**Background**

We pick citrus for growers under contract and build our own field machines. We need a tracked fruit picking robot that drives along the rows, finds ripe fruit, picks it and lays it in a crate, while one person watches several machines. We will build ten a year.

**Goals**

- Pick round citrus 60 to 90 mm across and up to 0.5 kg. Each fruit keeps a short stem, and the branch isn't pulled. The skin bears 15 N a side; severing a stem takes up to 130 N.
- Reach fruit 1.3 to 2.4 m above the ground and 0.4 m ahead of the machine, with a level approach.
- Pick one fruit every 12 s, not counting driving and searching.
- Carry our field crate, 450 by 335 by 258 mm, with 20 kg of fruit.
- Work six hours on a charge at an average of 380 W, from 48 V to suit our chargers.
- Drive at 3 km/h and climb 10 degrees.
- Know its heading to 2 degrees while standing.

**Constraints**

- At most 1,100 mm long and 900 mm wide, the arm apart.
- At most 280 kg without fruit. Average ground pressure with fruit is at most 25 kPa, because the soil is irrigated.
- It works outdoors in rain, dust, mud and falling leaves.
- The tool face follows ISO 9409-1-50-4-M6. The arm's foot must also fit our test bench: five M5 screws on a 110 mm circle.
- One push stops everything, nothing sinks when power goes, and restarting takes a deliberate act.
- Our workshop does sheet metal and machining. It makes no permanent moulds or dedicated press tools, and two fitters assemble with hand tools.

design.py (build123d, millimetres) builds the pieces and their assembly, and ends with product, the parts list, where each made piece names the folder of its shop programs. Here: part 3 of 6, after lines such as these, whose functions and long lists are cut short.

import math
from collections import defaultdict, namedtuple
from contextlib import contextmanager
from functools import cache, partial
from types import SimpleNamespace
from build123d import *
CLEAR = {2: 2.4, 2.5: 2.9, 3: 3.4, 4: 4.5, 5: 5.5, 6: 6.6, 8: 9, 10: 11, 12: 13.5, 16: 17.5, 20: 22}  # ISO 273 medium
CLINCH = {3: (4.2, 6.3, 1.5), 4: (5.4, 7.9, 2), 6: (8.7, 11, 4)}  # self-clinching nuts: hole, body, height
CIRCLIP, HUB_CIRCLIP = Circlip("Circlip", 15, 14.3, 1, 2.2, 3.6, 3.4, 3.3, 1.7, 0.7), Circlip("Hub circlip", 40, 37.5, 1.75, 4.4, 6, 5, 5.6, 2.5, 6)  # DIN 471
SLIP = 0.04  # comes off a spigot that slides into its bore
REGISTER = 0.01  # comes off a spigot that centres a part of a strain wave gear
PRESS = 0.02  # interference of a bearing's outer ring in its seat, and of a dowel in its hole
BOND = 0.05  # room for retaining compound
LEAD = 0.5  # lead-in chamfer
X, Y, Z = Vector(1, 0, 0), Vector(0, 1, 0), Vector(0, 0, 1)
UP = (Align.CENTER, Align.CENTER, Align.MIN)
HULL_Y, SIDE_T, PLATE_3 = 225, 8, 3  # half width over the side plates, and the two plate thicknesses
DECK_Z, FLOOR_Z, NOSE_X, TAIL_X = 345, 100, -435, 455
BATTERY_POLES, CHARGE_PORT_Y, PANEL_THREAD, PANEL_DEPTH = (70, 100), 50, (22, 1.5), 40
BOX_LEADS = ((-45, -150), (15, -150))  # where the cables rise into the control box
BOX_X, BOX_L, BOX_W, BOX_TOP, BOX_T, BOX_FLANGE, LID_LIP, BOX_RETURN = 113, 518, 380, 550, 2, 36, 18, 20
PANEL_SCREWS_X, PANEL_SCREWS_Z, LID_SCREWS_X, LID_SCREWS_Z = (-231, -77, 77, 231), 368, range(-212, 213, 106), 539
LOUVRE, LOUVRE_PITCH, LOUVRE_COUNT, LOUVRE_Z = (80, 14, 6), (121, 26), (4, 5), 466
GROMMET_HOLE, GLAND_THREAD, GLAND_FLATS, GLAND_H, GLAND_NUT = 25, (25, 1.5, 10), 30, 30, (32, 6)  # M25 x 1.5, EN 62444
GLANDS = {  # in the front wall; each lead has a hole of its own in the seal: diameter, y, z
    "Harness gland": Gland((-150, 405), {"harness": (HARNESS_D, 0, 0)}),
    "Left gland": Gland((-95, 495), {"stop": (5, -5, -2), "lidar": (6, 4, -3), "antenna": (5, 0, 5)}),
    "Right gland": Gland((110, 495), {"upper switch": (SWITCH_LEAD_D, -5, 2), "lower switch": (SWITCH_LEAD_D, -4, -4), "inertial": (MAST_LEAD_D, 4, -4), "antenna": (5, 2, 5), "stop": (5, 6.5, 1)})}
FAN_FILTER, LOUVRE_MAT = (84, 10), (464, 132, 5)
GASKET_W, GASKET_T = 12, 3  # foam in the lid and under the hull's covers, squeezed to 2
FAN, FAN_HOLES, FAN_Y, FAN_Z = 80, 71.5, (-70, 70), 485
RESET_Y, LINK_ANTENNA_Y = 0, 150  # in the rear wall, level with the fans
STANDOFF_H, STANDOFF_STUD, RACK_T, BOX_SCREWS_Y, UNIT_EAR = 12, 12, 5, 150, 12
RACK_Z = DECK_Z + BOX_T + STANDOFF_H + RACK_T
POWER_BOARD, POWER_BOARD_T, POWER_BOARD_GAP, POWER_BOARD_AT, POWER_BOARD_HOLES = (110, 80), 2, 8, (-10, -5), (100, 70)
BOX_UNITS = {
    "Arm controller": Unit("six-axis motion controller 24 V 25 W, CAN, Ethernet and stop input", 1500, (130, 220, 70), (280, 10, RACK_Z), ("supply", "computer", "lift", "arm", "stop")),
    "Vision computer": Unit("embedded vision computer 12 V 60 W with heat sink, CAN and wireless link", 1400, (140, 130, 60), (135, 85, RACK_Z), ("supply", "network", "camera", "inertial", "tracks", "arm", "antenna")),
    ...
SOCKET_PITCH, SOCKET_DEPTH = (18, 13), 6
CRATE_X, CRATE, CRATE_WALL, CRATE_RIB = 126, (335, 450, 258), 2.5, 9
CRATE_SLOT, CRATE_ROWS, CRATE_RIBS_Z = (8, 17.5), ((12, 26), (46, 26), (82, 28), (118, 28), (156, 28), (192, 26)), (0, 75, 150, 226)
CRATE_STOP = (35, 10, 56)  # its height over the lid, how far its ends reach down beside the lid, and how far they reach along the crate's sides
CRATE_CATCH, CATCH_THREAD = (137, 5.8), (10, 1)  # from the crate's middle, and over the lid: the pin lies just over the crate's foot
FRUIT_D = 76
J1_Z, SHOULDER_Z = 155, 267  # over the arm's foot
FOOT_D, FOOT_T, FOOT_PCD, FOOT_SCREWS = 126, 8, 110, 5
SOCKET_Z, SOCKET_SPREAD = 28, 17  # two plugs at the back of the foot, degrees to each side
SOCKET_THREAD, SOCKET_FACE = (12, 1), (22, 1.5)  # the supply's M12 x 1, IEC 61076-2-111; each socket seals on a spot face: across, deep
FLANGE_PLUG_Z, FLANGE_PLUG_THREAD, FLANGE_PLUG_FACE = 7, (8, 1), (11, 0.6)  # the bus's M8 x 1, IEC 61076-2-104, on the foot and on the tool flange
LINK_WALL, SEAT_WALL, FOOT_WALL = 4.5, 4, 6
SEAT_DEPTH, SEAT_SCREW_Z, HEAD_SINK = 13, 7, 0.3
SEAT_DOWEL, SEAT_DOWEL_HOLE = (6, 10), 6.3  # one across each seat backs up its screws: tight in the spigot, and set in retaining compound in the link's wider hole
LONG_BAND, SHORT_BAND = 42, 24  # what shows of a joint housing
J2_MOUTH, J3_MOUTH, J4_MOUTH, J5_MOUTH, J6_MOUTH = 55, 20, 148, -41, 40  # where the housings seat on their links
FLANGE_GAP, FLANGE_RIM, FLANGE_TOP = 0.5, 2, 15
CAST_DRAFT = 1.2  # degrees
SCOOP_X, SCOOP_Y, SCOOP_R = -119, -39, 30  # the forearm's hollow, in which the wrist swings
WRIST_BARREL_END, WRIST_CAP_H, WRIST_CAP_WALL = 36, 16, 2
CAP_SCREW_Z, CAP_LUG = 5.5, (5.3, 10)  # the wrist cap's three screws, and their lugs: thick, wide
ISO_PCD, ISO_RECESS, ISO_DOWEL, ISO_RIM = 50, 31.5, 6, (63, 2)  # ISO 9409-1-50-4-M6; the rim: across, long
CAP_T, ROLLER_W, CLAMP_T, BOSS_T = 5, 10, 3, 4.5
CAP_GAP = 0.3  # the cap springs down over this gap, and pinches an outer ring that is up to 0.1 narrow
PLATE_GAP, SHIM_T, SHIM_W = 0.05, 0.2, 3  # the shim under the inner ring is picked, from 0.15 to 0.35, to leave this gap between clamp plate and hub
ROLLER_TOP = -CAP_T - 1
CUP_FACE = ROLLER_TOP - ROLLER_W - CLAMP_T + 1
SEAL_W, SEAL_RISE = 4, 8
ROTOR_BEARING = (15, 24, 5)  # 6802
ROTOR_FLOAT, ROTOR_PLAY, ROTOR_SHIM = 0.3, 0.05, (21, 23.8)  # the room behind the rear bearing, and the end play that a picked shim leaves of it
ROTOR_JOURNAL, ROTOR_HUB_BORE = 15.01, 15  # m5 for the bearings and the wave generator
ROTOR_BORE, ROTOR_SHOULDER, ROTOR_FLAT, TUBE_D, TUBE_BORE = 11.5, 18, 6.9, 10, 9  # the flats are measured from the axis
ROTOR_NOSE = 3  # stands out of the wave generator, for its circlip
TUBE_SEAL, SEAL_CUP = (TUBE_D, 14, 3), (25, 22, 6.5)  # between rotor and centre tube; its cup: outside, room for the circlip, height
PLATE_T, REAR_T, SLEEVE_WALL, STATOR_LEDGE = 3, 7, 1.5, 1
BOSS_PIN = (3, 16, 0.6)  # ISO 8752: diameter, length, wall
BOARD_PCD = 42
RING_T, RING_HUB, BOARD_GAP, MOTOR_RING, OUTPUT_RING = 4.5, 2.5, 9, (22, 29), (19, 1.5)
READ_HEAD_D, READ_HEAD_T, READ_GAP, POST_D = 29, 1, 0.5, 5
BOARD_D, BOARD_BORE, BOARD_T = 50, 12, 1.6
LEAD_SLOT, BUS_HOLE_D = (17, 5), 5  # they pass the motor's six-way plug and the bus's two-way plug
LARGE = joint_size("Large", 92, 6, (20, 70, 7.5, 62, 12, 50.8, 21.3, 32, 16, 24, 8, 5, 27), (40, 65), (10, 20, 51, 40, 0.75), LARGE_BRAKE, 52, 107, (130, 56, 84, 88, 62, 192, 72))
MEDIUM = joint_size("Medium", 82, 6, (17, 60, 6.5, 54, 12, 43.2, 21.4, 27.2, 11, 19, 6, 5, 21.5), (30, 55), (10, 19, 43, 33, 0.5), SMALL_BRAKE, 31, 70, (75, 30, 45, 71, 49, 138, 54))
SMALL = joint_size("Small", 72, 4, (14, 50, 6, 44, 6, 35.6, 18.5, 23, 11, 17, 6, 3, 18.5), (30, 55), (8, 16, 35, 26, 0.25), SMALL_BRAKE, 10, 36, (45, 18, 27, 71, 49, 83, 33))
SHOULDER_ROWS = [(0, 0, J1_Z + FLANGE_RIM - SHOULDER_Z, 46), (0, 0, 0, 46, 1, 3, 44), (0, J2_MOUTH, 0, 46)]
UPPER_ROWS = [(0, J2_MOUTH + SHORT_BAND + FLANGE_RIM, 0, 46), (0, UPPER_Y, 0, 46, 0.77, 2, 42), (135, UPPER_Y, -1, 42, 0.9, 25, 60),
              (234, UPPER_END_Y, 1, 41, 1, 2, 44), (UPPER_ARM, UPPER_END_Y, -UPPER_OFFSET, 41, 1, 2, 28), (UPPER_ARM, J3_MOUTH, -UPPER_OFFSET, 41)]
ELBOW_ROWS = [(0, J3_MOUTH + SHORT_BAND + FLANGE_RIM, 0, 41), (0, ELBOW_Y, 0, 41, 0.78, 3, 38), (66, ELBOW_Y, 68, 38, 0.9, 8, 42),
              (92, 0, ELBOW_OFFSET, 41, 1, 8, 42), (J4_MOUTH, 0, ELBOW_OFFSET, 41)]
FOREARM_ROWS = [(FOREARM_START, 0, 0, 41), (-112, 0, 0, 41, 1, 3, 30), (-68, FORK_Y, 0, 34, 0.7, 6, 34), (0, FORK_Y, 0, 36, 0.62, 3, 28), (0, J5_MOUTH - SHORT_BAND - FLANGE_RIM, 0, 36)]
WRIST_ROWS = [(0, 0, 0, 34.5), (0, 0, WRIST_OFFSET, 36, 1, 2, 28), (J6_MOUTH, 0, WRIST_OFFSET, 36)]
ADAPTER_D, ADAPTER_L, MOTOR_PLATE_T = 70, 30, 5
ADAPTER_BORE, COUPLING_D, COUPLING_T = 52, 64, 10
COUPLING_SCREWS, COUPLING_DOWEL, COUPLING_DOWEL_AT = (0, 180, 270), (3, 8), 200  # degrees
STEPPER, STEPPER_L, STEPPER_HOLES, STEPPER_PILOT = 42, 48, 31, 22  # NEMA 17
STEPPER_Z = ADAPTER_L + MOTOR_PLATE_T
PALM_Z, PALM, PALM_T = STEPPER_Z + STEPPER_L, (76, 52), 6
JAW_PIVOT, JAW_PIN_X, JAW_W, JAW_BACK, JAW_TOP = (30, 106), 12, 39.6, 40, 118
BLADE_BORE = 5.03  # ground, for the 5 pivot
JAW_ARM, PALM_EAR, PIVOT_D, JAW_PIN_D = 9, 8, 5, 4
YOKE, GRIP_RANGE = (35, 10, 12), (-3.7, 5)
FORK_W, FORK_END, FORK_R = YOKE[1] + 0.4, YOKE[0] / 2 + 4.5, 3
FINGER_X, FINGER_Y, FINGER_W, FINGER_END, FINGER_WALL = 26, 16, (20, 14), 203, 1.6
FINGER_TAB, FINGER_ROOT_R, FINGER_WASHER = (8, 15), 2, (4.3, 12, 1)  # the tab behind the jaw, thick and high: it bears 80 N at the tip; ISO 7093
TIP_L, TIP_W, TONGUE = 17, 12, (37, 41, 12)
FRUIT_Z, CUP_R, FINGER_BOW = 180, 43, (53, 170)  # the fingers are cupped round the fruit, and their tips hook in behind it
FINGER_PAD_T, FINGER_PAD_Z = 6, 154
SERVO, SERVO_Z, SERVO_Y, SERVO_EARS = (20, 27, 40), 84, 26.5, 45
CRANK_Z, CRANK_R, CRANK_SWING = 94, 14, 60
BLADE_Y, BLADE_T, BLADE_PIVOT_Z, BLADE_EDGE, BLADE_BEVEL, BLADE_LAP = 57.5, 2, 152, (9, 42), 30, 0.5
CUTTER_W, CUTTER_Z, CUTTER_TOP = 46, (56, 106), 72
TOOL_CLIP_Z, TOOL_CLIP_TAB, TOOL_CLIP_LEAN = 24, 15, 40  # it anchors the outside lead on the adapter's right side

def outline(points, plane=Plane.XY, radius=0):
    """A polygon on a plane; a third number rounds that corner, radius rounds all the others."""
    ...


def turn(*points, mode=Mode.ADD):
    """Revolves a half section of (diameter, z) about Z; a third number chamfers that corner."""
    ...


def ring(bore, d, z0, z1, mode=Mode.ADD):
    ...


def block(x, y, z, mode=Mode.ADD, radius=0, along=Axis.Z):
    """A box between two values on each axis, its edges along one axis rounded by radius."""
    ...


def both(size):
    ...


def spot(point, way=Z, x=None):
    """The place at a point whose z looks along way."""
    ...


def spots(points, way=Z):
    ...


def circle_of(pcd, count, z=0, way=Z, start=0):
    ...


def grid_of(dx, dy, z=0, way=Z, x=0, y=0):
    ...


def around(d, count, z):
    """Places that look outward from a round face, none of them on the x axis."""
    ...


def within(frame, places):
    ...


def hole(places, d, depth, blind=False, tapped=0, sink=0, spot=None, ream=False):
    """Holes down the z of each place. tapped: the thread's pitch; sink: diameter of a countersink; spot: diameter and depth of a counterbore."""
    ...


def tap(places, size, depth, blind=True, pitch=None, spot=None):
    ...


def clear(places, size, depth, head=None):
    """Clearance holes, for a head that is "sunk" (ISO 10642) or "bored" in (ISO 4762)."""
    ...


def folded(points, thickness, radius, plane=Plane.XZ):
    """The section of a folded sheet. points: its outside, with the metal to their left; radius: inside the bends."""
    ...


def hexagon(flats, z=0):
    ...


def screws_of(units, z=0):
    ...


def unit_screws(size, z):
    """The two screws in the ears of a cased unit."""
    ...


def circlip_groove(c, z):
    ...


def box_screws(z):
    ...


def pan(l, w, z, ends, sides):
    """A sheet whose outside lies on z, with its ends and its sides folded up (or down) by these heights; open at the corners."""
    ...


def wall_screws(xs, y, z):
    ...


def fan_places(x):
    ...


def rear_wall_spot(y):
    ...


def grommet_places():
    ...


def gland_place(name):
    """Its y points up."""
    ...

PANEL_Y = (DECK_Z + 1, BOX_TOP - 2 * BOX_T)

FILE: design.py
def make_box_tray():
    wall = BOX_L / 2 - BOX_T
    with BuildPart() as tray:
        pan(2 * wall, BOX_W - 2 * BOX_T, DECK_Z, PANEL_Y[1] - DECK_Z, BOX_FLANGE)
        with Locations(within(Pos(-BOX_X, 0), box_screws(DECK_Z + BOX_T))):
            Hole(CLEAR[6] / 2, BOX_T)
        with Locations(grommet_places()):
            Hole(GROMMET_HOLE / 2, BOX_T)
        with Locations([gland_place(name) for name in GLANDS]):
            Hole(GLAND_THREAD[0] / 2 + 0.15, BOX_T)
        with Locations(rear_wall_spot(RESET_Y), rear_wall_spot(LINK_ANTENNA_Y)):
            Hole(PANEL_THREAD[0] / 2 + 0.15, BOX_T)
        for fan in fan_places(wall):
            with Locations(within(fan, grid_of(FAN_HOLES, FAN_HOLES))):
                Hole(CLEAR[4] / 2, BOX_T)
            with BuildSketch(Plane(fan)):
                with GridLocations(0, 9, 1, 7):
                    SlotOverall(58, 5)
            extrude(amount=-BOX_T, mode=Mode.SUBTRACT)
        hole(wall_screws(PANEL_SCREWS_X, BOX_W / 2 - BOX_T, PANEL_SCREWS_Z), CLINCH[4][0], BOX_T)
    return tray.part


def louvre_points():
    return [(p.position.X, p.position.Y + LOUVRE_Z) for p in GridLocations(*LOUVRE_PITCH, *LOUVRE_COUNT).local_locations]


def lid_nuts():
    return spots([(x, LID_SCREWS_Z, 0) for x in LID_SCREWS_X])


def make_box_side(louvred=True):
    """Lies with its outside up: x along the box, y is the height."""
    l, w, h = LOUVRE
    hood = Solid.extrude(outline([(-w / 2, 0), (w / 2, 0), (-w / 2, h)], Plane.YZ.offset(-l / 2)).face(), X * l)
    hood = (hood & Solid.extrude(outline([(-l / 2, 0), (l / 2, 0), (l / 2 - h - 1, h + 1), (h + 1 - l / 2, h + 1)], Plane.XZ.offset(w)).face(), Y * 2 * w)).solid()
    with BuildPart() as side:
        line = [(BOX_L / 2, -BOX_RETURN), (BOX_L / 2, 0), (-BOX_L / 2, 0), (-BOX_L / 2, -BOX_RETURN)]
        extrude(folded(line, BOX_T, BOX_T, Plane.XZ.offset(-PANEL_Y[0])), PANEL_Y[1] - PANEL_Y[0], dir=Y)
        if louvred:
            add([hood.moved(Pos(x, y)) for x, y in louvre_points()])
            add([hood.moved(Pos(x, y, -BOX_T)) for x, y in louvre_points()], mode=Mode.SUBTRACT)
        with Locations([(x, PANEL_SCREWS_Z) for x in PANEL_SCREWS_X]):
            Hole(CLEAR[4] / 2, BOX_T)
        with Locations(lid_nuts()):
            Hole(CLINCH[4][0] / 2, BOX_T)
    return side.part


def make_box_lid():
    with BuildPart() as lid:
        pan(BOX_L + 2 * BOX_T + 0.6, BOX_W + 2 * BOX_T, BOX_TOP, -LID_LIP, -LID_LIP)
        clear(wall_screws(LID_SCREWS_X, BOX_W / 2 + BOX_T, LID_SCREWS_Z), 4, BOX_T)
    return lid.part


def power_board_screws(z):
    return grid_of(*POWER_BOARD_HOLES, z, Z, *POWER_BOARD_AT)


def make_electronics_plate():
    with BuildPart() as plate:
        with BuildSketch(Plane.XY.offset(RACK_Z)):
            with Locations((BOX_X, 0)):
                RectangleRounded(BOX_L - 32, BOX_W - 32, 6)
            with Locations([(p.position.X, p.position.Y) for p in box_screws(0)]):
                Circle(CLEAR[6] / 2, mode=Mode.SUBTRACT)
            with Locations(*BOX_LEADS):
                Circle(GROMMET_HOLE / 2, mode=Mode.SUBTRACT)
        extrude(amount=-RACK_T)
        tap(screws_of(BOX_UNITS), 4, RACK_T, blind=False)
        tap(power_board_screws(RACK_Z), 3, RACK_T, blind=False)
    return plate.part


def unit_sockets(size, count):
    """The middles of a cased unit's sockets, row by row."""
    l, w, h = size
    row = max(int(l / 22), 1)
    return [Vector(SOCKET_PITCH[0] * (k % row - (row - 1) / 2), 10 - w / 2 + SOCKET_PITCH[1] * (k // row), h) for k in range(count)]


def make_unit(size, sockets=0):
    """A cased electronic unit with two mounting ears, cooling ribs and rows of sockets."""
    l, w, h = size
    with BuildPart() as unit:
        block(both(l), both(w), (0, h), radius=3)
        block(both(min(l, 24)), both(w + 2 * UNIT_EAR), (0, PLATE_3), radius=3)
        clear(unit_screws(size, PLATE_3), 4, PLATE_3)
        if l > 60:
            with Locations((0, w / 8, h)):
                with GridLocations(8, 0, int(l / 8) - 2, 1):
                    Box(4, w * 0.6, 12, mode=Mode.SUBTRACT)
        if sockets:
            with Locations(unit_sockets(size, sockets)):
                Box(13, 9, 2 * SOCKET_DEPTH, mode=Mode.SUBTRACT)
    return unit.part


def make_power_board():
    with BuildPart() as board:
        block(both(POWER_BOARD[0]), both(POWER_BOARD[1]), (0, POWER_BOARD_T))
        hole(grid_of(*POWER_BOARD_HOLES, POWER_BOARD_T), 3.2, POWER_BOARD_T)
    return board.part


def make_standoff():
    with BuildPart() as standoff:
        extrude(hexagon(13), STANDOFF_H)
        turn((0, -STANDOFF_STUD), (6, -STANDOFF_STUD, LEAD), (6, 0), (0, 0))
        tap([Pos(0, 0, STANDOFF_H)], 6, 8)
    return standoff.part


def make_grommet(panel):
    with BuildPart() as grommet:
        turn((19, 2.5, 0.4), (GROMMET_HOLE - 1, 2.5), (GROMMET_HOLE + 2.5, 0.6), (GROMMET_HOLE + 2.5, 0), (GROMMET_HOLE, 0), (GROMMET_HOLE, -panel), (31, -panel), (31, -panel - 2, 0.8), (19, -panel - 2, 0.4))
    return grommet.part


def make_gland(leads):
    """As tightened. Body, seal and nut are split, so that they close round leads that have their plugs on."""
    d, _, length = GLAND_THREAD
    with BuildPart() as gland:
        turn((0, GLAND_H - 2), (d - 5, GLAND_H - 2), (d - 5, GLAND_H), (d + 3, GLAND_H, 3), (d + 3, 0), (d, 0), (d, -length, LEAD), (d - 4, -length, LEAD), (d - 4, 14), (0, 14))
        for z, h in ((0, 5), (10, 12)):
            extrude(hexagon(GLAND_FLATS, z), h)
        for size, y, z in leads.values():
            hole([Pos(-y, z, GLAND_H)], size, GLAND_H)
    return gland.part


def make_lid_gasket():
    """Drawn at its free thickness."""
    top = BOX_TOP - BOX_T
    with BuildPart() as gasket:
        block(both(BOX_L), both(BOX_W), (top - GASKET_T, top))
        fillet(gasket.edges().group_by(Axis.Z)[-1], BOX_T)
        block(both(BOX_L - 2 * GASKET_W), both(BOX_W - 2 * GASKET_W), (top - GASKET_T, top), Mode.SUBTRACT)
    return gasket.part


def make_louvre_mat():
    l, w, t = LOUVRE_MAT
    with BuildPart() as mat:
        block(both(l), [LOUVRE_Z + y for y in both(w)], (-BOX_T - t, -BOX_T))
    return mat.part


def make_fan_filter():
    """Its slats slope down and outward, and shed the rain; the mat behind them is left out"""
    side, t = FAN_FILTER
    with BuildPart() as grille:
        block(both(side), both(side), (0, t), radius=5)
        chamfer(grille.edges().group_by(Axis.Z)[-1], 1)
        block(both(side - 20), both(side - 20), (0, t / 2), Mode.SUBTRACT, 4)
        with BuildSketch(Plane.YZ):
            with GridLocations(8, 0, 7, 1):
                add(outline([(0, t / 2), (6, t / 2), (0, t), (-6, t)]))
        extrude(amount=side / 2 - 12, both=True, mode=Mode.SUBTRACT)
        clear(grid_of(FAN_HOLES, FAN_HOLES, t), 4, t)
    return grille.part


def make_fan():
    with BuildPart() as fan:
        block(both(FAN), both(FAN), (-25, 0), radius=4)
        ring(32, FAN - 4, -25, 0, Mode.SUBTRACT)
        with Locations([Rot(0, 0, k * 360 / 7) * Pos(27, 0, -12) * Rot(40, 0, 0) for k in range(7)]):
            Box(24, 18, 1.2)
        tap(grid_of(FAN_HOLES, FAN_HOLES), 4, 25, blind=False)
    return fan.part


def make_crate():
    l, w, h = CRATE
    inner = (l - 2 * CRATE_RIB, w - 2 * CRATE_RIB)
    with BuildPart() as crate:
        block(both(inner[0]), both(inner[1]), (0, h), radius=14)
        for z in (*CRATE_RIBS_Z, h - 6):
            block(both(l if z > h - 10 else l - 8), both(w if z > h - 10 else w - 8), (z, z + (6 if z > h - 10 else 3)), radius=18)
        for x in (-123, -44, 44, 123):
            block((x - 1.5, x + 1.5), both(w - 8), (0, CRATE_RIBS_Z[3 if abs(x) > 100 else 2]))
        for y in (-176, -88, 0, 88, 176):
            block(both(l - 8), (y - 1.5, y + 1.5), (0, CRATE_RIBS_Z[3]))
        block(both(inner[0] - 2 * CRATE_WALL), both(inner[1] - 2 * CRATE_WALL), (3, h), Mode.SUBTRACT, 12)
        width, pitch = CRATE_SLOT
        for plane, count, reach in ((Plane.XZ, 14, w), (Plane.YZ, 20, l)):
            with BuildSketch(plane):
                for z, rise in CRATE_ROWS:
                    grip = plane == Plane.XZ and z == CRATE_ROWS[-1][0]
                    with Locations([((k - (count - 1) / 2) * pitch, z + rise / 2) for k in range(count) if not (grip and 4 < k < 9)]):
                        Rectangle(width, rise)
                    if grip:
                        with Locations((0, z + rise / 2)):
                            RectangleRounded(4 * pitch + 4, rise + 2, 4)
            extrude(amount=reach / 2, both=True, mode=Mode.SUBTRACT)
    return crate.part


def crate_catch():
    """On the outside of a crate stop's right end."""
    return spot((CRATE_CATCH[0], CRATE[1] / 2 + 1, CRATE_CATCH[1]), Y)


def make_crate_stop():
    """Drawn as the rear one, about the crate's middle: a strip that stands on the lid, folded round the crate's foot with 2 of play."""
    (h, deep, reach), x, y = CRATE_STOP, CRATE[0] / 2 + 1, CRATE[1] / 2 + 1
    with BuildPart() as strip:
        extrude(folded([(x - reach, -y), (x, -y), (x, y), (x - reach, y)], PLATE_3, PLATE_3, Plane.XY.offset(-deep)), h + deep, dir=Z)
        block((0, x + 1), both(BOX_W + 20), (-deep - 1, 0), Mode.SUBTRACT)
        block((0, CRATE_CATCH[0] - 9), both(2 * y + 2), (-deep - 1, 0), Mode.SUBTRACT)  # leaves the lid's screws free
        tap([crate_catch()], CATCH_THREAD[0], PLATE_3, blind=False, pitch=CATCH_THREAD[1])
    return strip.part


def make_crate_catch():
    """Its spring holds the pin against the crate's wall."""
    d, pin = CATCH_THREAD[0], 0.2 - CRATE_RIB - 1
    with BuildPart() as catch:
        turn((0, pin), (5, pin, LEAD), (5, -PLATE_3), (d, -PLATE_3), (d, 0), (17, 0), (17, 5), (d, 5), (d, 12), (21, 12, 1), (21, 30, 2), (0, 30))
    return catch.part


def make_fruit():
    with BuildPart() as fruit:
        Sphere(FRUIT_D / 2)
        block(both(FRUIT_D), both(FRUIT_D), both(FRUIT_D - 6), Mode.INTERSECT)
    return fruit.part


# ================================================================ arm links
def mouth(row, way, inner, size):
    """A link's machined end: its place, looking out, with x toward the inside of the bend; and the joint size that seats in it."""
    return spot(row[:3], way, inner), size


SHOULDER_MOUTHS = [mouth(SHOULDER_ROWS[0], -Z, Y, LARGE), mouth(SHOULDER_ROWS[-1], Y, -Z, LARGE)]

UPPER_MOUTHS = [mouth(UPPER_ROWS[0], -Y, X, LARGE), mouth(UPPER_ROWS[-1], Y, Vector(UPPER_ROWS[3][:3]) - Vector(UPPER_ROWS[4][:3]), MEDIUM)]
ELBOW_MOUTHS = [mouth(ELBOW_ROWS[0], -Y, Vector(ELBOW_ROWS[2][:3]) - Vector(ELBOW_ROWS[1][:3]), MEDIUM), mouth(ELBOW_ROWS[-1], X, Y, MEDIUM)]
FOREARM_MOUTHS = [mouth(FOREARM_ROWS[0], -X, -Y, MEDIUM), mouth(FOREARM_ROWS[-1], Y, -X, SMALL)]
WRIST_MOUTHS = [mouth((0, J5_MOUTH, 0), -Y, Z, SMALL), mouth(WRIST_ROWS[-1], X, -Z, SMALL)]
FOOT_MOUTH = mouth((0, 0, J1_Z - LONG_BAND), Z, X, LARGE)


def flowing(rows, wall=0, past=0):
    """A smooth limb, lofted bend by bend through round sections along rows. With wall: the room inside. past lengthens both ends."""
    nodes = [Vector(row[:3]) for row in rows]
    ways = [(b - a).normalized() for a, b in zip(nodes, nodes[1:])]
    nodes[0], nodes[-1] = nodes[0] - ways[0] * past, nodes[-1] + ways[-1] * past
    spokes = [Plane((0, 0, 0), z_dir=ways[0]).x_dir.rotate(Axis((0, 0, 0), ways[0]), 7 + 22.5 * k) for k in range(16)]
    mitres, runs = [], []
    for node, row, a, b in zip(nodes, rows, (ways[0], *ways), (*ways, ways[-1])):
        radius, full, inner, outer = (*row[3:], 1, 0, 0)[:4]
        mid, half = (a + b).normalized(), math.radians(a.get_angle(b)) / 2
        offsets = [s - a * (s.dot(mid) / a.dot(mid)) for s in spokes]
        mitres.append([node + Vector(o.X * (radius - wall), o.Y * (radius * full - wall), o.Z * (radius - wall)) for o in offsets])
        inner, outer = inner + wall * math.tan(half), outer - wall * math.tan(half)
        runs.append(([inner + (outer - inner) * (1 - s.dot(b) / math.sin(2 * half)) / 2 for s in spokes], math.cos(half)) if len(row) > 4 else None)
        spokes = [s - mid * 2 * s.dot(mid) for s in spokes]
    bends = [[mitres[0]]]
    for before, here, after, (run, weight) in zip(mitres, mitres[1:], mitres[2:], runs[1:-1]):
        corners = [(m + (p - m).normalized() * r, m, m + (q - m).normalized() * r) for p, m, q, r in zip(before, here, after, run)]
        shares = [((1 - t) ** 2, 2 * t * (1 - t) * weight, t * t) for t in (k / 8 for k in range(9))]
        bends.append([[(p * u + m * v + q * w) / (u + v + w) for p, m, q in corners] for u, v, w in shares])
    bends = [[Wire([Edge.make_spline(points, periodic=True, parameters=list(range(17)))]) for points in bend] for bend in (*bends, [mitres[-1]])]
    skin = [Shell.make_loft(bend) for bend in bends[1:-1]] + [Shell.make_loft([a[-1], b[0]], ruled=True) for a, b in zip(bends, bends[1:])]
    return Solid(Shell([*(f for s in skin for f in s.faces()), Face(bends[0][0]), Face(bends[-1][0])])).fix()


def seat_screws(place, s, left_out=0):
    """left_out: how many places the link's own bend hides from a driver."""
    return within(place, around(s.d - 2 * HEAD_SINK, s.screws, -SEAT_SCREW_Z)[:s.screws - left_out])


def dowel_spot(d, z):
    """Looks outward from a round face, on the outside of the link's bend."""
    return spot((-d / 2, 0, z), -X)


def seat_holes(place, s, left_out=0):
    clear(seat_screws(place, s, left_out), 4, SEAT_WALL + 0.5, "sunk")
    hole([place * dowel_spot(s.d + 0.6, -SEAT_SCREW_Z)], SEAT_DOWEL_HOLE, SEAT_WALL + 0.8)


def spigot_holes(s, z, blind):
    seat = s.seat_d - SLIP
    tap(around(seat, s.screws, z), 4, 7.5, blind)
    hole([dowel_spot(seat, z)], SEAT_DOWEL[0] - PRESS, 7.5, blind, ream=True)


def seat_bore(place, s):
    """The bore of a link's end, with its lead-in."""
    r = s.seat_d / 2
    bore = outline([(0, 1), (r + LEAD + 1, 1), (r, -LEAD), (r, -SEAT_DEPTH - 1), (0, -SEAT_DEPTH - 1)], Plane.XZ)
    return Solid.revolve(bore.face(), 360, Axis.Z).moved(place)


def cast_link(body, mouths, left_out=(0, 0)):
    with BuildPart() as link:
        add(body())
        add(body(LINK_WALL, 1), mode=Mode.SUBTRACT)
        for (place, s), hidden in zip(mouths, left_out):
            add(seat_bore(place, s), mode=Mode.SUBTRACT)
            seat_holes(place, s, hidden)
    return link.part


def shoulder_body(wall=0, past=0):
    return flowing(SHOULDER_ROWS, wall, past)


def upper_arm_body(wall=0, past=0):
    return flowing(UPPER_ROWS, wall, past)


def elbow_body(wall=0, past=0):
    return flowing(ELBOW_ROWS, wall, past)


def forearm_body(wall=0, past=0):
    with BuildPart() as body:
        add(flowing(FOREARM_ROWS, wall, past))
        x, y = SCOOP_X - wall, SCOOP_Y - wall
        extrude(outline([(x, y, SCOOP_R + wall), (-SMALL.d / 2 - 8, y), (-SMALL.d / 2 - 8, 60), (x, 60)]), 60, both=True, taper=-CAST_DRAFT, mode=Mode.SUBTRACT)
    return body.part


def wrist_body(wall=0, past=0):
    with BuildPart() as body:
        add(flowing(WRIST_ROWS, wall, past))
        r, low, high = SMALL.d / 2 - wall, J5_MOUTH - past, WRIST_BARREL_END + past
        revolve(outline([(0, low), (r, low), (r - J5_MOUTH * math.tan(math.radians(CAST_DRAFT)), 0), (r, high), (0, high)]), Axis.Y)
    return body.part


def make_shoulder_link():
    return cast_link(shoulder_body, SHOULDER_MOUTHS)


def make_upper_arm_link():
    return cast_link(upper_arm_body, UPPER_MOUTHS, (0, 1))


def make_elbow_link():
    return cast_link(elbow_body, ELBOW_MOUTHS)


def make_forearm_link():
    return cast_link(forearm_body, FOREARM_MOUTHS)


WRIST_CAP_PLACE, WRIST_SKIRT_D = spot((0, WRIST_BARREL_END, 0), Y, Z), SMALL.seat_d - 0.4


def wrist_cap_screws(d):
    return around(d, 3, -CAP_SCREW_Z)


def make_wrist_link():
    with BuildPart() as link:
        add(cast_link(wrist_body, WRIST_MOUTHS))
        add(seat_bore(WRIST_CAP_PLACE, SMALL), mode=Mode.SUBTRACT)
        clear(within(WRIST_CAP_PLACE, wrist_cap_screws(SMALL.d - HEAD_SINK)), 3, SEAT_WALL + 0.5, "sunk")
    return link.part


def make_wrist_cap():
    """Covers the J5 driver board; its skirt slides into the wrist's barrel, and three screws hold it there."""
    r, skirt, w = SMALL.d / 2, WRIST_SKIRT_D / 2, WRIST_CAP_WALL
    with BuildPart() as cap:
        revolve(outline([(0, WRIST_CAP_H), (r, WRIST_CAP_H, WRIST_CAP_H - 1), (r, 0), (skirt, 0), (skirt, -4), (skirt - LEAD, -5), (skirt - w, -5),
                         (skirt - w, WRIST_CAP_H - w, 9), (0, WRIST_CAP_H - w)], Plane.XZ), Axis.Z)
        thick, wide = CAP_LUG
        half, lug = math.degrees(wide / 2 / skirt), outline([(skirt - thick, 3), (skirt - thick, -2 * CAP_SCREW_Z), (skirt - LEAD, -2 * CAP_SCREW_Z), (skirt, 1 - 2 * CAP_SCREW_Z), (skirt, 3)], Plane.XZ)
        add([Solid.revolve(lug.face(), 2 * half, Axis.Z).rotate(Axis.Z, angle - half) for angle in (60, 180, 300)])
        with Locations(wrist_cap_screws(WRIST_SKIRT_D)):
            CounterBoreHole(1.6, 2, 4, thick + 1)  # for heat-set inserts
    return cap.part


def foot_socket(side, sunk=0):
    """The supply's socket (-1) or the bus's (1)."""
    way = (-X).rotate(Axis.Z, side * SOCKET_SPREAD)
    return spot(way * (LARGE.d / 2 - sunk) + Z * SOCKET_Z, way)


SUPPLY_SOCKET, BUS_SOCKET = foot_socket(-1, SOCKET_FACE[1]), foot_socket(1, FLANGE_PLUG_FACE[1])


def make_arm_foot():
    place, s = FOOT_MOUTH
    top, bore = place.position.Z, s.d - 2 * FOOT_WALL
    with BuildPart() as foot:
        revolve(outline([(bore / 2, 0), (FOOT_D / 2, 0), (FOOT_D / 2, FOOT_T, 2), (s.d / 2, FOOT_T, 4), (s.d / 2, top), (s.seat_d / 2 + LEAD, top), (s.seat_d / 2, top - LEAD),
                         (s.seat_d / 2, top - SEAT_DEPTH - 1), (bore / 2, top - SEAT_DEPTH - 1)], Plane.XZ), Axis.Z)
        clear(circle_of(FOOT_PCD, FOOT_SCREWS, FOOT_T), 5, FOOT_T)
        seat_holes(place, s)
        for side, (d, pitch), face in ((-1, SOCKET_THREAD, SOCKET_FACE), (1, FLANGE_PLUG_THREAD, FLANGE_PLUG_FACE)):
            tap([foot_socket(side)], d, FOOT_WALL + 1, False, pitch, face)
    return foot.part


def make_arm_plug():
    """A circular plug, mated with its socket, whose thread points down."""
    with BuildPart() as plug:
        turn((8, -7), (SOCKET_THREAD[0], -7), (SOCKET_THREAD[0], 0), (20, 0), (20, 4), (17, 4), (17, 7), (21, 7, 1), (21, 20, 1), (18, 20), (18, 36), (12, 44), (8, 44))
    return plug.part


def make_flange_plug():
    d = FLANGE_PLUG_THREAD[0]
    with BuildPart() as plug:
        turn((3, -6), (d, -6, LEAD), (d, 0), (10, 0), (10, 3), (8, 3), (8, 5), (10, 5, LEAD), (10, 12, LEAD), (8, 12), (8, 20), (5, 26), (3, 26))
    return plug.part


# ================================================================ joint cartridges
def cap_holes(s, z):
    return circle_of(s.cap_pcd, 6, z)


def spline_holes(s, z):
    return circle_of(s.pcd, s.count, z, -Z, 180 / s.count)


def boss_holes(s, z):
    return circle_of(s.boss_pcd, s.boss_count, z, -Z)


def boss_pins(s, z):
    return circle_of(s.pin_pcd, 2, z, -Z, 180 / s.boss_count)


def brake_holes(brake, z):
    return circle_of(brake.pcd, 3, z, -Z, 30)


def board_holes(z):
    return circle_of(BOARD_PCD, 3, z, -Z, 30)


def rear_screws(s):
    return around(s.tail_d - HEAD_SINK, 3, s.rear_z - 3)


def make_joint_housing(s, band):
    """One H6 bore centres the circular spline and the front plate."""
    seat, top, floor, relief = s.seat_d - SLIP, -CAP_T, ROLLER_TOP - ROLLER_W, s.roller_d - 7
    with BuildPart() as housing:
        turn((s.roller_d, top, LEAD), (s.d, top, 0.3), (s.d, -band, 0.3), (seat, -band), (seat, -band - SEAT_DEPTH, LEAD), (s.tail_d, -band - SEAT_DEPTH), (s.tail_d, s.brake_z, LEAD),
             (s.sleeve_d, s.brake_z, 0.3), (s.sleeve_d, s.sleeve_z), (s.od, s.sleeve_z, 0.3), (s.od, s.spline_z), (s.pitch_d + 2, s.spline_z), (s.pitch_d + 2, CUP_FACE - 2), (relief, CUP_FACE - 2),
             (relief, floor), (s.roller_d, floor))
        tap(cap_holes(s, top), 3, 8)
        tap(spline_holes(s, s.spline_z), 3, 8)
        spigot_holes(s, -band - SEAT_SCREW_Z, band == SHORT_BAND)
        clear(rear_screws(s), 3, 3, "sunk")
    return housing.part


def make_bearing_cap(s):
    """Clamps the outer ring of the crossed roller bearing and holds the lip seal."""
    seal, lip = s.neck_d + SEAL_RISE, s.roller_d - SLIP
    with BuildPart() as cap:
        turn((seal, 0, 0.3), (s.d, 0, 0.3), (s.d, CAP_GAP - CAP_T, 0.3), (lip, CAP_GAP - CAP_T), (lip, ROLLER_TOP, 0.3), (lip - 7, ROLLER_TOP), (lip - 7, -CAP_T), (seal - 3, -CAP_T), (seal - 3, -SEAL_W), (seal, -SEAL_W))
        clear(cap_holes(s, 0), 3, CAP_T, "sunk")
    return cap.part


def flange_hub(s):
    """The side of an output flange that sits in the bearing, from its bore to its rim."""
    end = ROLLER_TOP - ROLLER_W + 2 + PLATE_GAP
    return (TUBE_D + BOND, end, 0.3), (s.roller_bore, end, LEAD), (s.roller_bore, ROLLER_TOP), (s.neck_d, ROLLER_TOP, LEAD), (s.neck_d, FLANGE_GAP)


def hub_holes(s, z):
    """For the screws and the two spring pins that hold the flexspline."""
    d, length, _ = BOSS_PIN
    tap(boss_holes(s, z), s.boss_m, 9)
    hole(boss_pins(s, z), d, CUP_FACE - BOSS_T + length + 1.5 - z, blind=True)


def make_output_flange(s):
    hub, seat, hollow = flange_hub(s), s.seat_d - SLIP, s.seat_d - 14
    with BuildPart() as flange:
        turn(*hub, (s.d, FLANGE_GAP), (s.d, FLANGE_RIM), (seat, FLANGE_RIM), (seat, FLANGE_TOP, LEAD), (hollow, FLANGE_TOP, LEAD), (hollow, 5), (TUBE_D + BOND, 5, LEAD))
        hub_holes(s, hub[0][1])
        spigot_holes(s, FLANGE_RIM + SEAT_SCREW_Z, False)
    return flange.part


def flange_socket(sunk=0):
    return spot((sunk - SMALL.d / 2, 0, FLANGE_PLUG_Z), -X, Z)


def make_tool_flange():
    s, hub = SMALL, flange_hub(SMALL)
    with BuildPart() as flange:
        turn(*hub, (s.d, FLANGE_GAP, 0.3), (s.d, FLANGE_TOP - ISO_RIM[1], 0.3), (ISO_RIM[0], FLANGE_TOP - ISO_RIM[1]), (ISO_RIM[0], FLANGE_TOP, LEAD), (ISO_RECESS, FLANGE_TOP, LEAD), (ISO_RECESS, FLANGE_TOP - 6), (TUBE_D + BOND, FLANGE_TOP - 6, LEAD))
        hub_holes(s, hub[0][1])
        tap(circle_of(ISO_PCD, 4, FLANGE_TOP, start=45), 6, 9.5)
        hole([Pos(ISO_PCD / 2, 0, FLANGE_TOP)], ISO_DOWEL, 8, blind=True, ream=True)
        tap([flange_socket()], FLANGE_PLUG_THREAD[0], 8.5, True, FLANGE_PLUG_THREAD[1], FLANGE_PLUG_FACE)
        hole([flange_socket()], BUS_HOLE_D, (s.d - TUBE_D) / 2 + 1)  # the bus lead's way from the centre tube
    return flange.part


def make_clamp_plate(s):
    """Clamps the inner ring of the crossed roller bearing through its shim, and centres the flexspline."""
    floor, pilot = ROLLER_TOP - ROLLER_W, s.roller_bore - REGISTER
    with BuildPart() as plate:
        turn((TUBE_D + 1, floor + 2), (pilot, floor + 2, LEAD), (pilot, floor - SHIM_T), (s.neck_d - 1.5, floor - SHIM_T), (s.neck_d - 1.5, floor - CLAMP_T, 0.3), (s.boss, floor - CLAMP_T, 0.3), (s.boss, CUP_FACE), (TUBE_D + 1, CUP_FACE))
        clear(boss_holes(s, CUP_FACE), s.boss_m, floor + 2 - CUP_FACE)
        hole(boss_pins(s, CUP_FACE), BOSS_PIN[0], floor + 2 - CUP_FACE)
    return plate.part


def make_front_plate(s):
    """Parts the gear's grease from the motor and carries the rotor's front bearing."""
    z, d, seat, width = s.plate_z, s.od - REGISTER, ROTOR_BEARING[1] - REGISTER, ROTOR_BEARING[2]
    with BuildPart() as plate:
        turn((21, z - 1), (s.pitch_d + 1, z - 1), (s.pitch_d + 1, z), (d, z, 0.3), (d, z - PLATE_T, 0.3), (30, z - PLATE_T), (30, z - 2.5 - width, 0.3), (seat, z - 2.5 - width, 0.3), (seat, z - 2.5), (21, z - 2.5))
        clear(spline_holes(s, z - PLATE_T), 3, PLATE_T)
    return plate.part


def lead_slot(s):
    with BuildSketch(Plane.XY.offset(s.brake_z)) as slot:
        with Locations((0, s.lead_r)):
            SlotOverall(*LEAD_SLOT)
    return slot.sketch


def make_motor_housing(s, slotted=True):
    """The stator is bonded in against a ledge, and comes out with this cup. Its floor takes the wave generator's rearward thrust, through the rear bearing and a shim."""
    (_, seat, width), z, d, ledge = ROTOR_BEARING, s.rear_z, s.sleeve_d - SLIP, s.sleeve_z - s.stack
    with BuildPart() as cup:
        turn((seat, z, 0.3), (s.od - 2 * STATOR_LEDGE, z), (s.od - 2 * STATOR_LEDGE, ledge), (s.od + BOND, ledge), (s.od + BOND, s.sleeve_z, 0.3), (d, s.sleeve_z, 0.3), (d, s.brake_z, 0.3),
             (ROTOR_SHIM[0], s.brake_z), (ROTOR_SHIM[0], z - width - ROTOR_FLOAT), (seat, z - width - ROTOR_FLOAT))
        tap(brake_holes(s.brake, s.brake_z), 3, REAR_T, blind=False)
        tap(around(d, 3, z - 3), 3, 6.5)
        if slotted:
            extrude(lead_slot(s), REAR_T, mode=Mode.SUBTRACT)
    return cup.part


def make_rotor_shaft(s, grooved=True):
    """A flat at each end drives the wave generator and the brake disc."""
    journal, front, hub = ROTOR_JOURNAL, s.plate_z - 2.5 - ROTOR_BEARING[2], s.rotor_bore - BOND
    top, end = s.motor_z + s.stack / 2 + 2, s.motor_z - s.stack / 2 - 2
    stub, nose = ROTOR_HUB_BORE - BOND, s.spline_z + ROTOR_NOSE
    with BuildPart() as shaft:
        turn((ROTOR_BORE, nose, 0.3), (journal, nose, LEAD), (journal, front), (ROTOR_SHOULDER, front), (ROTOR_SHOULDER, top + 1), (hub + 3, top + 1), (hub + 3, top), (hub, top), (hub, end, LEAD),
             (ROTOR_SHOULDER, end), (ROTOR_SHOULDER, s.rear_z), (journal, s.rear_z), (journal, s.brake_z + 1.5), (stub, s.brake_z + 0.5), (stub, s.ring_z - RING_HUB, 0.3), (ROTOR_BORE, s.ring_z - RING_HUB, 0.3))
        if grooved:
            circlip_groove(CIRCLIP, s.spline_z)
        for span in ((s.plate_z, nose), (s.ring_z - RING_HUB, s.brake_z)):
            block((ROTOR_FLAT, journal), both(journal), span, Mode.SUBTRACT)
    return shaft.part


def make_seal_cup():
    """Covers the rotor shaft's nose and holds the seal on the centre tube, so that the gear's grease stays off encoder and board."""
    (d, room, h), nose, seat, over = SEAL_CUP, ROTOR_JOURNAL + BOND, TUBE_SEAL[1], CIRCLIP.t + 0.3
    with BuildPart() as cup:
        turn((room, 0), (d, 0), (d, h, 1), (seat, h, 0.3), (seat, h - TUBE_SEAL[2]), (nose, h - TUBE_SEAL[2]), (nose, over), (room, over))
    return cup.part


def make_centre_tube(s):
    """Brings the output's angle back to the board and keeps the leads off the rotor; their two-way plugs pass its bore one after another."""
    with BuildPart() as tube:
        ring(TUBE_BORE, TUBE_D, s.board_z - BOARD_T - 1, 4)
    return tube.part


def make_joint_board():
    with BuildPart() as board:
        ring(BOARD_BORE, BOARD_D, 0, BOARD_T)
        hole(circle_of(BOARD_PCD, 3, BOARD_T, start=-30), 3.2, BOARD_T)
    return board.part


def make_roller_ring(s, inner):
    """A ring of the crossed roller bearing; the rollers are drawn as a ridge on the inner one."""
    p, low, mid = (s.roller_bore + s.roller_d) / 2 - 0.5, ROLLER_TOP - ROLLER_W, ROLLER_TOP - ROLLER_W / 2
    with BuildPart() as piece:
        if inner:
            turn((s.roller_bore, low, LEAD), (p - 0.5, low), (p - 0.5, mid - 2.7), (p + 5.4, mid), (p - 0.5, mid + 2.7), (p - 0.5, ROLLER_TOP), (s.roller_bore, ROLLER_TOP, LEAD))
        else:
            turn((p + 0.5, low), (s.roller_d, low, LEAD), (s.roller_d, ROLLER_TOP, LEAD), (p + 0.5, ROLLER_TOP), (p + 0.5, mid + 2.3), (p + 5.5, mid), (p + 0.5, mid - 2.3))
    return piece.part


def make_lip_seal(bore, d, width):
    """As fitted: its rim and its lip are larger and smaller as sold."""
    wall = min((d - bore) / 4, 2)
    with BuildPart() as seal:
        turn((bore + wall / 2, 0), (d, 0), (d, -width, 0.3), (d - wall, -width), (d - wall, -1), (bore + 1.5 * wall, -1), (bore + 1.5 * wall, 1 - width), (bore, 1 - width), (bore, -wall))
    return seal.part


def make_circular_spline(s):
    with BuildPart() as spline:
        turn((s.pitch_d + 0.1, s.spline_z), (s.od, s.spline_z, LEAD), (s.od, s.plate_z, LEAD), (s.pitch_d + 0.1, s.plate_z))  # its fine teeth are not drawn
        hole(spline_holes(s, s.plate_z), 3.5, s.spline_w)
    return spline.part


def make_flexspline(s):
    d, z = s.pitch_d - 0.3, CUP_FACE
    with BuildPart() as cup:
        turn((s.boss_bore, z), (s.boss, z), (s.boss, z - 2), (d, z - 2, 2), (d, s.plate_z), (d - 1.4, s.plate_z), (d - 1.4, z - 2.7, 1.6), (s.boss, z - 2.7), (s.boss, z - BOSS_T), (s.boss_bore, z - BOSS_T))
        clear(boss_holes(s, z - BOSS_T), s.boss_m, BOSS_T)
        hole(boss_pins(s, z - BOSS_T), BOSS_PIN[0], BOSS_T)
    return cup.part


def hub_flat(low, top):
    block((ROTOR_FLAT + SLIP, ROTOR_FLAT + 1.5), both(7), (low, top))


def make_wave_generator(s):
    """Its hub stops on the front bearing's inner ring."""
    d, top, low = s.pitch_d - 1.8, s.spline_z, s.plate_z + 0.3
    with BuildPart() as plug:
        turn((ROTOR_HUB_BORE, top), (d, top, LEAD), (d, low, 0.3), (17.5, low), (17.5, s.plate_z - 2.5), (ROTOR_HUB_BORE, s.plate_z - 2.5, 0.3))
        ring(0.76 * s.pitch_d, 0.88 * s.pitch_d, low, low + 2, Mode.SUBTRACT)  # between the races of its thin bearing
        hub_flat(low, top)
    return plug.part


def make_stator(s):
    with BuildPart() as stator:
        ring(s.gap_d, s.od, s.motor_z - s.stack / 2, s.motor_z + s.stack / 2)
        turn((s.gap_d + 2.6, s.motor_z - s.windings / 2, 1), (s.od - 4, s.motor_z - s.windings / 2, 1), (s.od - 4, s.motor_z + s.windings / 2, 1), (s.gap_d + 2.6, s.motor_z + s.windings / 2, 1))
    return stator.part


def make_rotor(s):
    with BuildPart() as rotor:
        ring(s.rotor_bore, s.gap_d - 1.2, s.motor_z - s.stack / 2 - 2, s.motor_z + s.stack / 2 + 2)
    return rotor.part


def make_brake_body(brake):
    """The large one has screws of its own, and the board is screwed into its back."""
    with BuildPart() as body:
        turn((22.5, 0), (brake.d, 0), (brake.d, -brake.t, LEAD), (22.5, -brake.t), (22.5, -3.6), (brake.disc + 1, -3.6), (brake.disc + 1, -1.4), (22.5, -1.4))
        clear(brake_holes(brake, -brake.t), 3, brake.t)
        if brake.pcd != BOARD_PCD:
            tap(board_holes(-brake.t), 3, 6.5)
        block(both(LEAD_SLOT[1]), (brake.disc / 2 + 1, brake.d), (-brake.t, 0), Mode.SUBTRACT)  # the motor's lead passes here
    return body.part


def make_brake_disc(brake):
    with BuildPart() as disc:
        turn((ROTOR_HUB_BORE, -0.5), (22, -0.5), (22, -1.5), (brake.disc, -1.5), (brake.disc, -3.5), (22, -3.5), (22, -brake.t), (ROTOR_HUB_BORE, -brake.t))
        hub_flat(-brake.t, -0.5)
    return disc.part


def make_motor_encoder_ring():
    with BuildPart() as target:
        turn((ROTOR_HUB_BORE, 0), (21, 0), (21, -0.5), (MOTOR_RING[1], -0.5), (MOTOR_RING[1], -RING_T), (MOTOR_RING[0], -RING_T), (MOTOR_RING[0], -RING_HUB), (ROTOR_HUB_BORE, -RING_HUB))
    return target.part


def make_read_head():
    """Its coils read the two rings, which have no magnets; its three posts carry the joint board."""
    with BuildPart() as head:
        with BuildSketch(Plane.XY.offset(-RING_T - READ_GAP)):
            Circle(READ_HEAD_D / 2)
            with PolarLocations(BOARD_PCD / 4, 3, 30):
                Rectangle(BOARD_PCD / 2, POST_D - 1)
            Circle(BOARD_BORE / 2, mode=Mode.SUBTRACT)
        extrude(amount=-READ_HEAD_T)
        with Locations(board_holes(0)):
            Cylinder(POST_D / 2, BOARD_GAP, align=UP)
        hole(board_holes(-BOARD_GAP), 3.2, BOARD_GAP)
    return head.part


# ================================================================ tool
def bracket_screws(y):
    return spots([(x, y, COUPLING_T + 6) for x in both(12)], Y)


TOOL_CLIP = spot((-ADAPTER_D / 2, 0, TOOL_CLIP_Z), -X, Z) * Rot(0, 0, TOOL_CLIP_LEAN)


def coupling_screws(d):
    return [Rot(0, 0, a) * spot((d / 2, 0, COUPLING_T / 2), X) for a in COUPLING_SCREWS]


def coupling_dowel(z, way=Z):
    return Rot(0, 0, COUPLING_DOWEL_AT) * spot(((ADAPTER_BORE + COUPLING_D) / 4, 0, z), way)


def make_tool_coupling():
    """Stays on the arm's flange, ISO 9409-1-50-4-M6. The whole tool slides over it, and three screws from the side hold it."""
    d, (pin, length) = COUPLING_D - SLIP, COUPLING_DOWEL
    with BuildPart() as coupling:
        turn((22, -5), (ISO_RECESS - SLIP, -5, LEAD), (ISO_RECESS - SLIP, 0), (d, 0, 0.3), (d, COUPLING_T, LEAD), (22, COUPLING_T))
        clear(circle_of(ISO_PCD, 4, COUPLING_T, start=45), 6, COUPLING_T, "bored")
        hole([spot((0, ISO_PCD / 2, 0), -Z)], ISO_DOWEL + 0.1, 6, blind=True)
        hole([coupling_dowel(COUPLING_T)], pin - PRESS, length / 2 + 1, blind=True, ream=True)
        tap(coupling_screws(d), 4, 9)
    return coupling.part


def make_tool_adapter():
    """A cup that carries the grip motor on its floor and the camera on its wall. It seats on the coupling's end."""
    socket, (pin, length) = COUPLING_T, COUPLING_DOWEL
    with BuildPart() as adapter:
        turn((COUPLING_D, 0, LEAD), (ADAPTER_D, 0, 0.3), (ADAPTER_D, STEPPER_Z, LEAD), (14, STEPPER_Z), (14, ADAPTER_L), (ADAPTER_BORE, ADAPTER_L), (ADAPTER_BORE, socket), (COUPLING_D, socket))
        clear(grid_of(STEPPER_HOLES, STEPPER_HOLES, ADAPTER_L, -Z), 3, MOTOR_PLATE_T, "sunk")
        hole([coupling_dowel(socket, -Z)], pin + SLIP, length / 2 + 1, blind=True, ream=True)
        clear(coupling_screws(ADAPTER_D), 4, (ADAPTER_D - COUPLING_D) / 2 + 0.5, "sunk")
        tap(bracket_screws(ADAPTER_D / 2), 4, (ADAPTER_D - ADAPTER_BORE) / 2 + 1.5, blind=False)
        tap([TOOL_CLIP], 5, (ADAPTER_D - ADAPTER_BORE) / 2 + 0.5, blind=False)
    return adapter.part


def make_stepper():
    nose = JAW_PIVOT[1] - YOKE[2] / 2 + GRIP_RANGE[0]
    with BuildPart() as motor:
        block(both(STEPPER), both(STEPPER), (STEPPER_Z, PALM_Z))
        chamfer(motor.edges().filter_by(Axis.Z), 4)
        turn((0, PALM_Z), (STEPPER_PILOT, PALM_Z), (STEPPER_PILOT, PALM_Z + 2), (14, PALM_Z + 2), (14, nose), (0, nose))
        ring(0, 8.1, STEPPER_Z, nose, Mode.SUBTRACT)
        tap(grid_of(STEPPER_HOLES, STEPPER_HOLES, PALM_Z) + grid_of(STEPPER_HOLES, STEPPER_HOLES, STEPPER_Z, -Z), 3, 6)
    return motor.part


def make_stepper_rod():
    tip, collar = JAW_PIVOT[1] - YOKE[2] / 2, STEPPER_Z - GRIP_RANGE[1]
    with BuildPart() as rod:
        turn((0, collar - 3), (12, collar - 3), (12, collar), (8, collar), (8, tip), (0, tip))
        tap([Pos(0, 0, tip)], 4, 10)
    return rod.part


def cutter_screws(y):
    return spots([(x, y, PALM_Z + 11) for x in both(32)], Y)


def pivot_screw(sunk=0):
    return spot((PALM[0] / 2 - sunk, (PALM_T - PALM[1]) / 2, JAW_PIVOT[1]), X)


def make_palm():
    (x, z), (l, w) = JAW_PIVOT, PALM
    with BuildPart() as palm:
        extrude(outline([(-l / 2, PALM_Z), (l / 2, PALM_Z), (l / 2, z + PALM_EAR, PALM_EAR), (-l / 2, z + PALM_EAR, PALM_EAR)], Plane.XZ), w / 2, both=True)
        block(both(l), both(w - 2 * PALM_T), (PALM_Z + PALM_T, z + PALM_EAR), Mode.SUBTRACT)
        ring(0, STEPPER_PILOT + 0.1, PALM_Z, PALM_Z + PALM_T, Mode.SUBTRACT)
        clear(grid_of(STEPPER_HOLES, STEPPER_HOLES, PALM_Z + PALM_T), 3, PALM_T)
        hole(spots([(-x, w / 2, z), (x, w / 2, z)], Y), PIVOT_D, w, ream=True)
        tap(cutter_screws(w / 2), 3, PALM_T, blind=False)
        tap([pivot_screw(), Rot(0, 0, 180) * pivot_screw()], 3, 7, blind=False)
    return palm.part


def finger_screws(x, ys=both(2 * FINGER_Y)):
    return spots([(x, y, JAW_TOP - FINGER_WASHER[1] / 2) for y in ys], X)


def make_jaw(forked=True):
    """A bell crank, drawn as the one at +x; its fork takes the yoke."""
    (x, z), a = JAW_PIVOT, JAW_ARM / 2
    with BuildPart() as jaw:
        extrude(outline([(JAW_PIN_X - a, z - a, 4), (x - 8, z - a, 5.5), (x - 5, z - 8, 3), (JAW_BACK, z - 8, 5), (JAW_BACK, JAW_TOP, FINGER_ROOT_R + 0.5), (x - 4, JAW_TOP), (x - 4, z + a, 5.5), (JAW_PIN_X - a, z + a, 4)], Plane.XZ), JAW_W / 2, both=True)
        if forked:
            block((0, FORK_END), both(FORK_W), (z - 9, JAW_TOP), Mode.SUBTRACT, FORK_R)
        hole([spot((x, JAW_W / 2, z), Y)], PIVOT_D + 0.05, JAW_W, ream=True)
        hole([spot((JAW_PIN_X, JAW_W / 2, z), Y)], JAW_PIN_D - PRESS, JAW_W, ream=True)
        tap(finger_screws(JAW_BACK), 4, 8.5)
    return jaw.part


def make_yoke():
    z = JAW_PIVOT[1]
    with BuildPart() as yoke:
        with BuildSketch(Plane.XZ):
            with Locations((0, z)):
                RectangleRounded(YOKE[0], YOKE[2], 3)
                with GridLocations(2 * JAW_PIN_X + 1, 0, 2, 1):
                    SlotCenterToCenter(1.6, JAW_PIN_D + 0.08, mode=Mode.SUBTRACT)
        extrude(amount=YOKE[1] / 2, both=True)
        clear([Pos(0, 0, z + YOKE[2] / 2)], 4, YOKE[2])
    return yoke.part


def make_finger():
    """Two thin walls joined by ribs, bowed round the fruit."""
    back, (x0, x1, tongue), root, heel = JAW_BACK + FINGER_TAB[0], TONGUE, JAW_TOP + FINGER_TAB[0], JAW_TOP - FINGER_TAB[1]
    with BuildPart() as finger:
        with BuildSketch(Plane.XZ) as side:
            with BuildLine():
                Polyline((x1 + 2, FINGER_END), (FINGER_X, FINGER_END), (FINGER_X, JAW_TOP), (JAW_BACK, JAW_TOP), (JAW_BACK, heel), (back, heel), (back, root))
                ThreePointArc((back, root), FINGER_BOW, (x1 + 2, FINGER_END))
            make_face()
            fillet(side.vertices().sort_by_distance((JAW_BACK, JAW_TOP, 0))[0], FINGER_ROOT_R)
            with Locations((0, FRUIT_Z)):
                Circle(CUP_R, mode=Mode.SUBTRACT)
            room = offset(side.sketch_local, -FINGER_WALL, kind=Kind.INTERSECTION, mode=Mode.PRIVATE)
            for z in range(root, FINGER_END - 10, 11):
                add(room & outline([(0, z), (2 * back, z), (2 * back, z + 9.5), (0, z + 9.5)]), mode=Mode.SUBTRACT)
            with Locations((x0, FINGER_END)):
                Rectangle(x1 - x0, tongue, align=(Align.MIN, Align.MIN))
        extrude(amount=FINGER_W[0] / 2, both=True)
        half = [(FINGER_W[0] / 2, heel), (FINGER_W[0] / 2, root), (FINGER_W[1] / 2, FINGER_END), (TIP_W / 2, FINGER_END), (TIP_W / 2, FINGER_END + tongue)]
        extrude(outline(half + [(-y, z) for y, z in half[::-1]], Plane.YZ), 2 * back, dir=X, mode=Mode.INTERSECT)
        with Locations(finger_screws(back, [0])):
            Hole(CLEAR[4] / 2, FINGER_TAB[0])
    return finger.part


def make_finger_pad():
    """A strip of foam, as it lies in the finger's hollow."""
    with BuildPart() as pad:
        with BuildSketch(Plane.XZ):
            with Locations((0, FRUIT_Z)):
                Circle(CUP_R)
                Circle(CUP_R - FINGER_PAD_T, mode=Mode.SUBTRACT)
            with Locations((0, FINGER_PAD_Z)):
                Rectangle(2 * CUP_R, FINGER_END - FINGER_PAD_Z - 0.5, align=(Align.MIN, Align.MIN), mode=Mode.INTERSECT)
        extrude(amount=TIP_W / 2, both=True)
    return pad.part


def make_finger_tip():
    x0, x1, tongue = TONGUE
    z = FINGER_END
    with BuildPart() as tip:
        with BuildSketch(Plane.XZ):
            add(outline([(FINGER_X - 1, z), (x0, z), (x0, z + tongue), (x1, z + tongue), (x1, z), (x1 + 3, z), (x1 + 3, z + TIP_L, 4), (FINGER_X - 1, z + TIP_L, 4)]))
            with Locations((0, FRUIT_Z)):
                Circle(CUP_R - FINGER_PAD_T, mode=Mode.SUBTRACT)
        extrude(amount=TIP_W / 2, both=True)
    return tip.part


def servo_screws(y):
    return spots([(0, y, SERVO_Z + z) for z in both(SERVO[2] + 8)], Y)


def blade_screws(y):
    return spots([(x, y, BLADE_PIVOT_Z - 29) for x in both(18)], -Y)


def cover_screws(y):
    return spots([(x, y, CUTTER_Z[0] + 6) for x in both(32)], Y)


def make_cutter_frame():
    y, wall = PALM[1] / 2, SERVO_Z + SERVO[2] / 2 + 8
    with BuildPart() as frame:
        extrude(outline([(y, CUTTER_Z[0]), (SERVO_EARS, CUTTER_Z[0]), (SERVO_EARS, wall), (BLADE_Y - 2.5, wall), (BLADE_Y - 2.5, wall + 4), (BLADE_Y, wall + 4), (BLADE_Y, wall + 17),
                         (BLADE_Y - 6, wall + 17), (BLADE_Y - 6, wall + 6), (y + 4, wall + 6), (y, wall + 2)], Plane.YZ), CUTTER_W / 2, both=True)
        block(both(SERVO[0] + 0.6), (y, SERVO_EARS), (SERVO_Z - SERVO[2] / 2 - 0.3, SERVO_Z + SERVO[2] / 2 + 0.3), Mode.SUBTRACT)
        with Locations(cutter_screws(SERVO_EARS)):
            Hole(CLEAR[3] / 2, SERVO_EARS - y)
        with Locations(blade_screws(BLADE_Y - 6)):
            Hole(CLEAR[3] / 2, 6)
        with Locations(servo_screws(SERVO_EARS) + cover_screws(SERVO_EARS)):
            CounterBoreHole(1.6, 2, 4, 10)  # for heat-set inserts
    return frame.part


def make_insert():
    with BuildPart() as insert:
        ring(3, 4, -4, 0)
    return insert.part


def make_cutter_cover():
    with BuildPart() as cover:
        block(both(CUTTER_W), (SERVO_EARS, CUTTER_TOP), CUTTER_Z)
        fillet(cover.edges().group_by(Axis.Y)[-1].filter_by(Axis.Z), 4)
        block(both(CUTTER_W - 4), (SERVO_EARS, CUTTER_TOP - 3), (CUTTER_Z[0] + 11, CUTTER_Z[1]), Mode.SUBTRACT)
        block(both(SERVO[0] + 2), (SERVO_EARS, BLADE_Y), CUTTER_Z, Mode.SUBTRACT)  # over the servo's ear and lead
        with Locations(cover_screws(CUTTER_TOP)):
            CounterBoreHole(CLEAR[3] / 2, 3.2, CUTTER_TOP - SERVO_EARS - 8)
    return cover.part

def make_servo():
    w, h, l = SERVO
    with BuildPart() as servo:
        block(both(w), (SERVO_Y, SERVO_Y + h), (SERVO_Z - l / 2, SERVO_Z + l / 2), radius=1, along=Axis.Y)
        block(both(w - 2), (SERVO_EARS, SERVO_EARS + 2.5), (SERVO_Z - l / 2 - 7.5, SERVO_Z + l / 2 + 7.5))
        clear(servo_screws(SERVO_EARS + 2.5), 3, 2.5)
        hole([spot((0, SERVO_Y + h, CRANK_Z), Y)], 6.05, 6, blind=True)
    return servo.part


def make_servo_horn():
    """The servo's output with its horn and pin; x along the horn, z up from the blades' underside."""
    with BuildPart() as horn:
        turn((0, -9), (6, -9), (6, -2), (0, -2))
        with BuildSketch(Plane.XY.offset(-2)):
            with Locations((CRANK_R / 2, 0)):
                SlotCenterToCenter(CRANK_R, 8)
        extrude(amount=3.5)
        with Locations((CRANK_R, 0, 1.5)):
            Cylinder(1.5, 4.5, align=UP)
    return horn.part


def blade_jaw(side):
    """A blade's cutting part, x along it from the pivot, on the side +y (1) or -y (-1) of its edge."""
    near, tip = BLADE_EDGE
    return [(x, side * y) for x, y in ((4, -6), (near, -BLADE_LAP), (tip, -BLADE_LAP), (tip, 3.5), (26, 10), (4, 7))]


def bevel(side, place):
    """What the grinder takes off a blade's edge: from above on the moving blade, from below on the fixed one."""
    run, sharp = BLADE_T / math.tan(math.radians(BLADE_BEVEL)), BLADE_T * (side < 0)
    wedge = outline([(-BLADE_LAP * side, sharp), ((run - BLADE_LAP) * side, BLADE_T - sharp), (-BLADE_LAP * side, BLADE_T - sharp)], Plane.YZ.offset(BLADE_EDGE[0]))
    add(Solid.extrude(wedge.face(), X * (BLADE_EDGE[1] - BLADE_EDGE[0])).moved(place), mode=Mode.SUBTRACT)


def make_moving_blade(ground=True):
    reach = BLADE_PIVOT_Z - CRANK_Z
    with BuildPart() as blade:
        with BuildSketch():
            Circle(8)
            add(outline(blade_jaw(1)))
            with Locations((-reach / 2 + 3, 0)):
                SlotCenterToCenter(reach - 6, 9)
            with Locations((CRANK_R - reach - 4.25, 0)):
                SlotCenterToCenter(9.5, 3.2, mode=Mode.SUBTRACT)
        extrude(amount=BLADE_T)
        hole([Pos(0, 0, BLADE_T)], BLADE_BORE if ground else BLADE_BORE - 0.23, BLADE_T)
        if ground:
            bevel(1, Location())
    return blade.part
